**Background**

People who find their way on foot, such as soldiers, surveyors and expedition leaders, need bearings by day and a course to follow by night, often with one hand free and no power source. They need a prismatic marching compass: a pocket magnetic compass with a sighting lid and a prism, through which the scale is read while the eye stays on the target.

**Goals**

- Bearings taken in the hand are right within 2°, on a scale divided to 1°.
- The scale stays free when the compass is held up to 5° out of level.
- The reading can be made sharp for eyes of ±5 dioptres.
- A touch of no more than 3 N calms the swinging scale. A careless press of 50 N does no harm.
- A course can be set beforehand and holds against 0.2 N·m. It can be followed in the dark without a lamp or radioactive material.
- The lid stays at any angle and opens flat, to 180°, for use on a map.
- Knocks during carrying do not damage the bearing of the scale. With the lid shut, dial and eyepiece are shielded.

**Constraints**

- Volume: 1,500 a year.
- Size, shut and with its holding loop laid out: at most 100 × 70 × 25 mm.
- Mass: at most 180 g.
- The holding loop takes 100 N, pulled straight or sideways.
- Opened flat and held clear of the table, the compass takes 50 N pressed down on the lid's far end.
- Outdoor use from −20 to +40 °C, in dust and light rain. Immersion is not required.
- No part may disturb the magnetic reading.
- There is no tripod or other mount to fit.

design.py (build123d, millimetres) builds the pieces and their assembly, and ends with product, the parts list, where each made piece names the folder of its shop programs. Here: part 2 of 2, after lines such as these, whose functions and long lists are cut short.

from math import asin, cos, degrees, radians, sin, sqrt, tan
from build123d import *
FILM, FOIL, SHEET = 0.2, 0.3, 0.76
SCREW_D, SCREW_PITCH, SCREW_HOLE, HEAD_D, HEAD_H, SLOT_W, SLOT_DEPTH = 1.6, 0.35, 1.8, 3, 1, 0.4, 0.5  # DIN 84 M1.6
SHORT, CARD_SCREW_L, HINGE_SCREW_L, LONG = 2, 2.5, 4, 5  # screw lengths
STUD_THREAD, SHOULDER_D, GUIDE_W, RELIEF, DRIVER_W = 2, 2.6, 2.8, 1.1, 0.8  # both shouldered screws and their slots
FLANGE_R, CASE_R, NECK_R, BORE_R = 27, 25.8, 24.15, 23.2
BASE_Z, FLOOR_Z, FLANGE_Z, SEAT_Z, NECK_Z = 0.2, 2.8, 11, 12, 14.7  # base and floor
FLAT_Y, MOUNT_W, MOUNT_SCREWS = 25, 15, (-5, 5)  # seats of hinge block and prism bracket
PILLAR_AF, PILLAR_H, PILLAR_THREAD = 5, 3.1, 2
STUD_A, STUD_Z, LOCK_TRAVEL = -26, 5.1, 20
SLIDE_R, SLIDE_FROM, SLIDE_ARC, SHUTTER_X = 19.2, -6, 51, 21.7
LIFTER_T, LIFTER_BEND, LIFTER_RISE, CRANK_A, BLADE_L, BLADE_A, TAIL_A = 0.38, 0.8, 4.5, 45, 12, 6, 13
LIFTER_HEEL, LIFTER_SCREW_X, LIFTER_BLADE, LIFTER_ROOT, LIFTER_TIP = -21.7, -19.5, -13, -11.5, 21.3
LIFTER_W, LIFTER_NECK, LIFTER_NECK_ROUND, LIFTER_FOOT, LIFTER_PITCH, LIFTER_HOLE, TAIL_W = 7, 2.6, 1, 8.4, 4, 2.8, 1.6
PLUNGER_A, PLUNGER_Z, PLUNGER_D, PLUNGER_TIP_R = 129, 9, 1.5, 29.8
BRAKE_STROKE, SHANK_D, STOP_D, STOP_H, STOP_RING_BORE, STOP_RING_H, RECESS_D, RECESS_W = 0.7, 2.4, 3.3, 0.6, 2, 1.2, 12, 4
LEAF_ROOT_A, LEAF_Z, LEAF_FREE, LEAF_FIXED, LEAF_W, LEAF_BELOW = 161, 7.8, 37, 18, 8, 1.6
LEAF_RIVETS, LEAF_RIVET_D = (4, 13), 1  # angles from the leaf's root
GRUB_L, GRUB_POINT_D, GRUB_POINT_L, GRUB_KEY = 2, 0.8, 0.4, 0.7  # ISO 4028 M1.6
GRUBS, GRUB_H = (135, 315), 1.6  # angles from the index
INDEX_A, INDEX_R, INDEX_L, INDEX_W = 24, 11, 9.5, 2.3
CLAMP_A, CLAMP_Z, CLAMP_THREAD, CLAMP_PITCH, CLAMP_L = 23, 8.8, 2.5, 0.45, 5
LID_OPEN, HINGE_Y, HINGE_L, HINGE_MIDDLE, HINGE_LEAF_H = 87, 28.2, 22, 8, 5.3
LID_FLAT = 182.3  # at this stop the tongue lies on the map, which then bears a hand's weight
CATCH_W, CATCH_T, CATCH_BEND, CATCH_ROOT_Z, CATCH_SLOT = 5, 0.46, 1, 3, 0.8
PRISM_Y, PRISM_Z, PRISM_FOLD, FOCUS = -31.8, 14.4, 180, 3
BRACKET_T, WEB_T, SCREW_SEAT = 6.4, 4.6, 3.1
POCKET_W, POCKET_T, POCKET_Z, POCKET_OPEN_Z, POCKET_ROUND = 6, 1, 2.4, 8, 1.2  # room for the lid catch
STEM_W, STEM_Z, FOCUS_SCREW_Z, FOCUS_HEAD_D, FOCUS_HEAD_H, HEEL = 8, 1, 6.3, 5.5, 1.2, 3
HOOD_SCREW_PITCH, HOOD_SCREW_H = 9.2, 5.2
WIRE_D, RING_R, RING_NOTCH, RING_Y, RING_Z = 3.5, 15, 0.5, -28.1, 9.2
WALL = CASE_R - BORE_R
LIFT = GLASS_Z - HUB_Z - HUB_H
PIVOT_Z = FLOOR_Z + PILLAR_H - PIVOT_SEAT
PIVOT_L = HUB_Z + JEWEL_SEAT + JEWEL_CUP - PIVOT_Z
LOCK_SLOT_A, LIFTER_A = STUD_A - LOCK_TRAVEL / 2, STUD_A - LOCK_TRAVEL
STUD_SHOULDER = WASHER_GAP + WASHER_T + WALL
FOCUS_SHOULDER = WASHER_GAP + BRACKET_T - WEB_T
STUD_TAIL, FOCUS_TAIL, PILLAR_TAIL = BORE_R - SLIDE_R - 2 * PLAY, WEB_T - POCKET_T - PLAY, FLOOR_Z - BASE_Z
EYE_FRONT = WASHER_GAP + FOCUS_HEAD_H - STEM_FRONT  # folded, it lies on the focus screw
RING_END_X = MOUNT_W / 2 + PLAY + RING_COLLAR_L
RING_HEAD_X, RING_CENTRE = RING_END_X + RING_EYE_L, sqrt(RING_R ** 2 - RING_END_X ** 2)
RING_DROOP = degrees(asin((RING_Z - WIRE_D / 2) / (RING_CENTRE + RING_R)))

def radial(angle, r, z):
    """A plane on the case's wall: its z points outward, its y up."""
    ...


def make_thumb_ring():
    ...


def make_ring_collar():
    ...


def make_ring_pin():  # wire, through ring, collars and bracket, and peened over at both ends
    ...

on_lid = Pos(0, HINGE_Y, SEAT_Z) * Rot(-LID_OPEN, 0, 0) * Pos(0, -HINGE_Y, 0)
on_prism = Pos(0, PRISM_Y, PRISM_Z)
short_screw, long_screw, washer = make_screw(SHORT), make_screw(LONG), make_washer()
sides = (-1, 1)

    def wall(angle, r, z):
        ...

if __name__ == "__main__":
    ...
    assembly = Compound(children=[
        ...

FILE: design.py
        *[on_prism * Pos(s * HOOD_SCREW_PITCH / 2, EYE_FRONT + HEAD_H) * wall(-90, 0, HOOD_SCREW_H) * long_screw for s in sides],  # Long screw
        Pos(0, RING_Y, RING_Z) * Rot(RING_DROOP, 0, 0) * make_thumb_ring(),  # Thumb ring-1
        *[Pos(0, RING_Y) * wall(a, RING_END_X, RING_Z) * make_ring_collar() for a in (0, 180)],  # Ring collar
        Pos(0, RING_Y) * wall(0, RING_HEAD_X, RING_Z) * make_ring_pin(),  # Ring pin-1
    ])

    X, Y, Z = Vector(1, 0, 0), Vector(0, 1, 0), Vector(0, 0, 1)
    lid_up = Plane(on_lid).z_dir
    BLACK, NON_MAGNETIC = "blackened brass", {"material": "stainless steel 316", "finish": "stainless"}

    def out(angle):
        return X.rotate(Axis.Z, angle)

    def made(material, finish, *names, **more):
        return {n: {"folder": n.lower().replace(" ", "_"), "material": material, "finish": finish, **more} for n in names}

    def thread(d, pitch, start, end, male=True):
        return {"male": male, "d": d, "pitch": pitch, "from": start, "to": end}

    def tapped(d, pitch, plane, depth):
        return thread(d, pitch, plane.origin, plane.origin - plane.z_dir * depth, male=False)

    def cheese_head(length, grade="brass"):
        return {"bought": f"slotted cheese head screw DIN 84 M1.6x{length}, {grade}, thread lock", "material": "brass", "finish": "brass",
                "threads": [thread(SCREW_D, SCREW_PITCH, Z * 0, Z * -length)]}

    def put(way, travel, *copies):
        return {"put": list(copies), "from": way, "travel": travel}

    def stops(joint, ends, *pairs):
        return [{"joint": joint, "at": end, "between": pair} for end, pair in zip(ends, pairs)]

    LID_RANGE, LOCK_RANGE, RING_RANGE = [-LID_OPEN, LID_FLAT - LID_OPEN], [0, LOCK_TRAVEL], [-104.5, 141.5]

    product = {
        "name": "Prismatic marching compass",
        "yearly": 1500,
        "pieces": {
            **made("brass C360", BLACK, "Case", threads=[tapped(PILLAR_THREAD, 0.4, Plane.XY.offset(FLOOR_Z), FLOOR_Z - BASE_Z),
                                                         tapped(CLAMP_THREAD, CLAMP_PITCH, radial(CLAMP_A, CASE_R, CLAMP_Z), WALL)]),
            **made("brass C360", BLACK, "Lid", "Bezel", "Hinge block", "Lid knuckle", "Prism slide", "Prism housing", "Prism cover"),
            **made("brass C360", BLACK, "Prism bracket", threads=[tapped(STUD_THREAD, 0.4, radial(-90, WEB_T, FOCUS_SCREW_Z), WEB_T - POCKET_T)]),
            **made("brass C360", "brass", "Hub collar", "Balance weight", "Plunger ring", "Ring collar"),
            **made("brass C260", "brass", "Hub", "Ring pin", set=True),
            **made("phosphor bronze", "bronze", "Brake plunger"),
            **made("brass C360", "brass", "Pillar", threads=[thread(PILLAR_THREAD, 0.4, Z * -RELIEF, Z * -PILLAR_TAIL)]),
            **made("brass C360", "brass", "Clamp screw", threads=[thread(CLAMP_THREAD, CLAMP_PITCH, Z * -RELIEF, Z * -CLAMP_L)]),
            **made("brass C360", "brass", "Lock stud", threads=[thread(STUD_THREAD, 0.4, Z * -(STUD_SHOULDER + RELIEF), Z * -(STUD_SHOULDER + STUD_TAIL))]),
            **made("brass C360", BLACK, "Focus screw", threads=[thread(STUD_THREAD, 0.4, Z * -(FOCUS_SHOULDER + RELIEF), Z * -(FOCUS_SHOULDER + FOCUS_TAIL))]),
            **made("brass C360", "brass", "Lock slide", threads=[tapped(STUD_THREAD, 0.4, radial(LOCK_TRAVEL, BORE_R, STUD_Z - FLOOR_Z), BORE_R - SLIDE_R)]),
            **made("brass C260", BLACK, "Tongue", "Thumb tab", "Index bar"),  # the tongue in hard temper, H04
            **made("brass C260", "brass", "Window rim", "Lubber mark", "Clamp shoe", "Thumb ring"),
            **made("phosphor bronze", "bronze", "Lifter", "Brake leaf", "Lid catch", flexible=True),
            **made("tool steel O1", "blackened steel", "Magnet"),
            **made("stainless steel 420", "steel", "Pivot"),
            **made("aluminium 5052-H32", "#dfe9f0 paint", "Card"),

            **made("PET", "#c9ab6c plastic", "Sight patch", "Luminous disc"),  # luminous film of strontium aluminate
            **made("rubber", "black rubber", "Base ring"),
            "Cover glass": {"bought": "flat watch glass 48.2 x 1, line etched, then toughened", "material": "glass", "finish": "clear"},
            "Window": {"bought": "flat watch glass 36 x 1, line etched, then toughened", "material": "glass", "finish": "clear"},
            "Prism": {"bought": "45 degree magnifying prism 7.5 x 5.9, both faces convex R10, focal length 11, silvered", "material": "glass", "finish": "clear"},
            "Jewel": {"bought": "sapphire vee jewel 2.5 x 1.2, 90 degrees, radius 0.15", "material": "sapphire", "finish": "clear"},
            "Short screw": cheese_head(SHORT),
            "Card screw": cheese_head(CARD_SCREW_L),
            "Hinge screw": {**cheese_head(HINGE_SCREW_L, "A4-70"), **NON_MAGNETIC},
            "Long screw": cheese_head(LONG),
            "Grub screw": {"bought": "dog point set screw ISO 4028 M1.6x2, A4, thread lock", **NON_MAGNETIC,
                           "threads": [thread(SCREW_D, SCREW_PITCH, Z * 0, Z * (GRUB_POINT_L - GRUB_L))]},
            "Card nut": {"bought": "ISO4032 M1.6", "material": "brass", "finish": "brass"},
            "Plain washer": {"bought": "ISO7089 M2.5", "material": "brass", "finish": "brass"},  # a flat seat for the wave washer
            "Wave washer": {"bought": "DIN137 M2.5", "material": "phosphor bronze", "finish": "bronze"},
            "Hinge pin": {"bought": "coiled spring pin ISO 8750 2x22, 316", **NON_MAGNETIC},
            "Prism pin": {"bought": "coiled spring pin ISO 8750 2x14, 316", **NON_MAGNETIC},
            "Leaf rivet": {"bought": "RIVET 1x2.9", "material": "brass", "finish": "brass"},
            "Tongue rivet": {"bought": "RIVET 1.5x3.22", "material": "brass", "finish": "brass"},
        },

        "bodies": {
            "case": ["Case-1"],
            "card": ["Card-1", "Luminous disc-1", "Hub-1", "Jewel-1", "Hub collar-1", "Magnet-1", "Balance weight-1", "Card screw-1", "Card nut-1"],
            "lock": ["Lock slide-1", "Lock stud-1", "Plain washer-1", "Wave washer-1"],
            "plunger": ["Brake plunger-1", "Plunger ring-1"],
            "bezel": ["Bezel-1", "Cover glass-1", "Index bar-1", "Grub screw-1", "Grub screw-2"],
            "clamp": ["Clamp screw-1"],
            "lid": ["Lid-1", "Lid knuckle-1", "Hinge pin-1", "Thumb tab-1", "Tongue-1", "Tongue rivet-1", "Tongue rivet-2", "Window-1",
                    "Window rim-1", "Short screw-3", "Short screw-4", "Sight patch-1", "Sight patch-2"],
            "slide": ["Prism slide-1", "Prism pin-1"],
            "prism": ["Prism housing-1", "Prism-1", "Prism cover-1", "Long screw-3", "Long screw-4"],
            "ring": ["Thumb ring-1", "Ring collar-1", "Ring collar-2", "Ring pin-1"],
        },
        "joins": [
            ["Lid knuckle-1", "Lid-1", "solder"], ["Thumb tab-1", "Lid-1", "solder"],  # silver solder, before blackening
            ["Pivot-1", "Pillar-1", "press"], ["Plunger ring-1", "Brake plunger-1", "press"],
            ["Hinge pin-1", "Lid knuckle-1", "press"], ["Prism pin-1", "Prism slide-1", "press"],
            ["Hub-1", "Jewel-1", "stake"], ["Ring pin-1", "Thumb ring-1", "stake"],
            ["Pillar-1", "Case-1", "glue"], ["Lock stud-1", "Lock slide-1", "glue"], ["Focus screw-1", "Prism bracket-1", "glue"],  # thread lock
            ["Lubber mark-1", "Case-1", "glue"], ["Base ring-1", "Case-1", "glue"],
            ["Luminous disc-1", "Card-1", "glue"], ["Card-1", "Hub-1", "glue"], ["Hub collar-1", "Hub-1", "glue"],
            ["Balance weight-1", "Magnet-1", "glue"], ["Index bar-1", "Cover glass-1", "glue"],
            ["Sight patch-1", "Lid-1", "glue"], ["Sight patch-2", "Lid-1", "glue"],
            ["Cover glass-1", "Bezel-1", "glue"], ["Window-1", "Lid-1", "glue"], ["Prism-1", "Prism cover-1", "glue"],  # elastic cement
        ],
        "joints": [
            # The card also tilts freely on its point, over 8 degrees each way
            {"name": "card", "type": "turn-slide", "on": "case", "moves": "card", "at": Z * (PIVOT_Z + PIVOT_L), "axis": Z, "range": [0, LIFT]},
            {"name": "lock", "type": "hinge", "on": "case", "moves": "lock", "at": Z * STUD_Z, "axis": -Z, "range": LOCK_RANGE,
             "holds_by": ["Plain washer-1", "Case-1"]},
            {"name": "brake", "type": "slide", "on": "case", "moves": "plunger", "at": radial(PLUNGER_A, CASE_R, PLUNGER_Z).origin,
             "axis": -out(PLUNGER_A), "range": [0, BRAKE_STROKE]},
            {"name": "clamp", "type": "screw", "on": "case", "moves": "clamp", "at": radial(CLAMP_A, CASE_R, CLAMP_Z).origin,
             "axis": out(CLAMP_A), "pitch": CLAMP_PITCH, "range": [0, 2160], "comes_out": True},
            {"name": "bezel", "type": "hinge", "on": "case", "moves": "bezel", "at": Z * SEAT_Z, "axis": Z, "after": {"clamp": 180},
             "holds_by": ["Clamp shoe-1", "Bezel-1"]},
            {"name": "focus", "type": "slide", "on": "case", "moves": "slide", "at": [0, -FLAT_Y - WEB_T, RING_Z], "axis": Z, "range": [0, FOCUS],
             "holds_by": ["Wave washer-2", "Prism slide-1"]},
            {"name": "prism", "type": "hinge", "on": "slide", "moves": "prism", "at": on_prism.position, "axis": X, "range": [0, PRISM_FOLD],
             "holds_by": ["Prism pin-1", "Prism housing-1"]},
            {"name": "lid", "type": "hinge", "on": "case", "moves": "lid", "at": [0, HINGE_Y, SEAT_Z], "axis": -X, "range": LID_RANGE,
             "after": {"prism": PRISM_FOLD}, "holds_by": ["Hinge pin-1", "Hinge block-1"]},
            {"name": "ring", "type": "hinge", "on": "case", "moves": "ring", "at": [0, RING_Y, RING_Z], "axis": -X, "range": RING_RANGE,
             "holds_by": "hand", "lifted": True},
        ],
        "limbs": [
            {"name": "catch", "of": "Lid catch-1", "box": [[CATCH_ROOT_Z + 1, -POCKET_W / 2, -1], [2 * FLANGE_Z, POCKET_W / 2, BRACKET_T]],
             "at": [0, -FLAT_Y, CATCH_ROOT_Z + 1], "axis": X, "range": [0, 2.5]},
            {"name": "lifter", "of": "Lifter-1", "box": [[LIFTER_BLADE - 2, -LIFTER_W, -1], [CASE_R, LIFTER_W, 2 * LIFTER_RISE]],
             "at": radial(LIFTER_A, LIFTER_BLADE - 2, FLOOR_Z).origin, "axis": out(LIFTER_A - 90), "range": [0, 7]},
            {"name": "leaf", "of": "Brake leaf-1", "box": [[0, -CASE_R, -LEAF_W], [CASE_R, 0, LEAF_W]],
             "at": radial(LEAF_ROOT_A, BORE_R - FOIL, PLUNGER_Z).origin, "axis": -Z, "range": [0, 5]},
        ],
        "followers": [
            {"joint": "catch", "between": ["catch", "Lid-1"], "toward": -1},
            {"joint": "lifter", "between": ["lifter", "Lock slide-1"], "toward": -1},
            {"joint": "card.slide", "between": ["Hub collar-1", "lifter"], "toward": -1},
            {"joint": "leaf", "between": ["leaf", "Brake plunger-1"], "toward": -1},
        ],
        "bends": [["Lifter-1", "Hub collar-1"],
                  ["Brake leaf-1", "Card-1"]],  # it is the card that gives: it rides up its jewel's cup
        "stops": [
            *stops("card.slide", [0, LIFT], ["Jewel-1", "Pivot-1"], ["Hub-1", "Cover glass-1"]),
            *stops("lock", LOCK_RANGE, ["Lock stud-1", "Case-1"], ["Lock stud-1", "Case-1"]),
            *stops("brake", [0, BRAKE_STROKE], ["Brake plunger-1", "Case-1"], ["Plunger ring-1", "Case-1"]),
            *stops("focus", [0, FOCUS], ["Prism slide-1", "Prism bracket-1"], ["Prism slide-1", "Focus screw-1"]),
            *stops("prism", [0, PRISM_FOLD], ["Prism housing-1", "Prism slide-1"], ["Prism housing-1", "Focus screw-1"]),
            *stops("lid", LID_RANGE, ["Lid-1", "Case-1"], ["Lid knuckle-1", "Hinge block-1"]),
            *stops("ring", RING_RANGE, ["Thumb ring-1", "Case-1"], ["Thumb ring-1", "Bezel-1"]),
        ],
        "order": [
            {"put": ["Case-1"]},
            put(Z, 5, "Lubber mark-1"),
            put(Y, 10, "Hinge block-1"),
            put(Y, 10, "Hinge screw-1", "Hinge screw-2"),
            put(-Y, 10, "Lid catch-1"),
            {"group": "bracket", "steps": [
                {"put": ["Prism bracket-1"]}, put(-Y, 10, "Thumb ring-1"), put(Z, 5, "Ring collar-1", "Ring collar-2"), put(X, 25, "Ring pin-1")]},
            put(-Y, 10, "@bracket"),
            put(-Y, 10, "Long screw-1", "Long screw-2"),
            put(-out(PLUNGER_A), 10, "Brake plunger-1"),
            put(out(PLUNGER_A), 5, "Plunger ring-1"),
            put(-out(LEAF_ROOT_A), 10, "Brake leaf-1"),
            *[put(-out(LEAF_ROOT_A + a), 10, f"Leaf rivet-{n}") for n, a in enumerate(LEAF_RIVETS, 1)],  # set on the outside
            put(Z, 15, "Lock slide-1"),
            put(out(STUD_A), 10, "Plain washer-1"),
            put(out(STUD_A), 10, "Wave washer-1"),
            put(out(STUD_A), 10, "Lock stud-1"),
            {"group": "pivot", "steps": [{"put": ["Pillar-1"]}, put(Z, 5, "Pivot-1")]},
            put(Z, 15, "@pivot"),
            put(Z, 15, "Lifter-1"),
            put(Z, 15, "Short screw-1", "Short screw-2"),
            {"group": "hub", "steps": [{"put": ["Hub-1"]}, put(Z, 5, "Jewel-1")]},
            {"group": "card", "steps": [
                {"put": ["Card-1"]}, put(Z, 5, "Luminous disc-1"), put(Z, 5, "@hub"), put(-Z, 5, "Magnet-1"), put(-Z, 5, "Balance weight-1"),
                put(Z, 5, "Card screw-1"), put(-Z, 5, "Card nut-1"), put(-Z, 5, "Hub collar-1")]},
            put(Z, 10, "@card"),
            {"group": "bezel", "steps": [{"put": ["Bezel-1"]}, put(-Z, 5, "Cover glass-1"), put(-Z, 5, "Index bar-1")]},
            put(Z, 10, "@bezel"),
            *[put(out(INDEX_A + a), 5, f"Grub screw-{n}") for n, a in enumerate(GRUBS, 1)],  # flush, so that their points run free
            put(out(CLAMP_A), 5, "Clamp shoe-1"),
            put(out(CLAMP_A), 10, "Clamp screw-1"),
            {"group": "lid", "steps": [
                {"put": ["Lid-1"]}, put(-lid_up, 10, "Lid knuckle-1"), put(-lid_up, 5, "Thumb tab-1"), put(lid_up, 5, "Tongue-1"),
                put(-lid_up, 10, "Tongue rivet-1", "Tongue rivet-2"), put(-lid_up, 10, "Window-1"), put(-lid_up, 10, "Window rim-1"),
                put(-lid_up, 10, "Short screw-3", "Short screw-4"), put(-lid_up, 10, "Sight patch-1", "Sight patch-2")]},
            put(Z, 10, "@lid"),
            put(X, 25, "Hinge pin-1"),
            {"group": "hood", "steps": [{"put": ["Prism cover-1"]}, put(-Z, 10, "Prism-1")]},
            {"group": "prism", "steps": [
                {"put": ["Prism housing-1"]}, put(-Z, 10, "Prism slide-1"), put(X, 20, "Prism pin-1"), put(Z, 15, "@hood"),
                put(-Y, 10, "Long screw-3", "Long screw-4")]},
            put(Z, 20, "@prism"),
            put(-Y, 5, "Wave washer-2"),
            put(-Y, 8, "Focus screw-1"),
            put(-Z, 5, "Base ring-1"),
        ],
        "show": [
            {"move": {"card.turn": 50, "focus": FOCUS}, "seconds": 0.7},
            {"move": {"card.turn": -15, "focus": 0}, "seconds": 0.6},
            {"move": {"card.turn": 0, "brake": BRAKE_STROKE}, "seconds": 0.4},
            {"move": {"brake": 0, "clamp": 180}, "seconds": 0.4},
            {"move": {"bezel": 66}, "seconds": 0.7},
            {"move": {"clamp": 0, "lock": LOCK_TRAVEL}, "seconds": 0.5},
            {"move": {"prism": PRISM_FOLD}, "seconds": 0.8},
            {"move": {"lid": -LID_OPEN}, "seconds": 1},
            {"move": {"lid": 180 - LID_OPEN}, "seconds": 1.3},
        ],
        "spec": {"grams": 150, "use": "held, outdoor",
                 "loads": [{"joint": "bezel", "newton_metres": 0.2}, {"joint": "brake", "newtons": 50},
                           {"on": "Thumb ring-1", "newtons": 100, "way": -Y}, {"on": "Thumb ring-1", "newtons": 100, "way": X}],
                 "work": [{"drive": "lock", "by": "finger", "out": "card.slide", "travel": LIFT}]},
    }
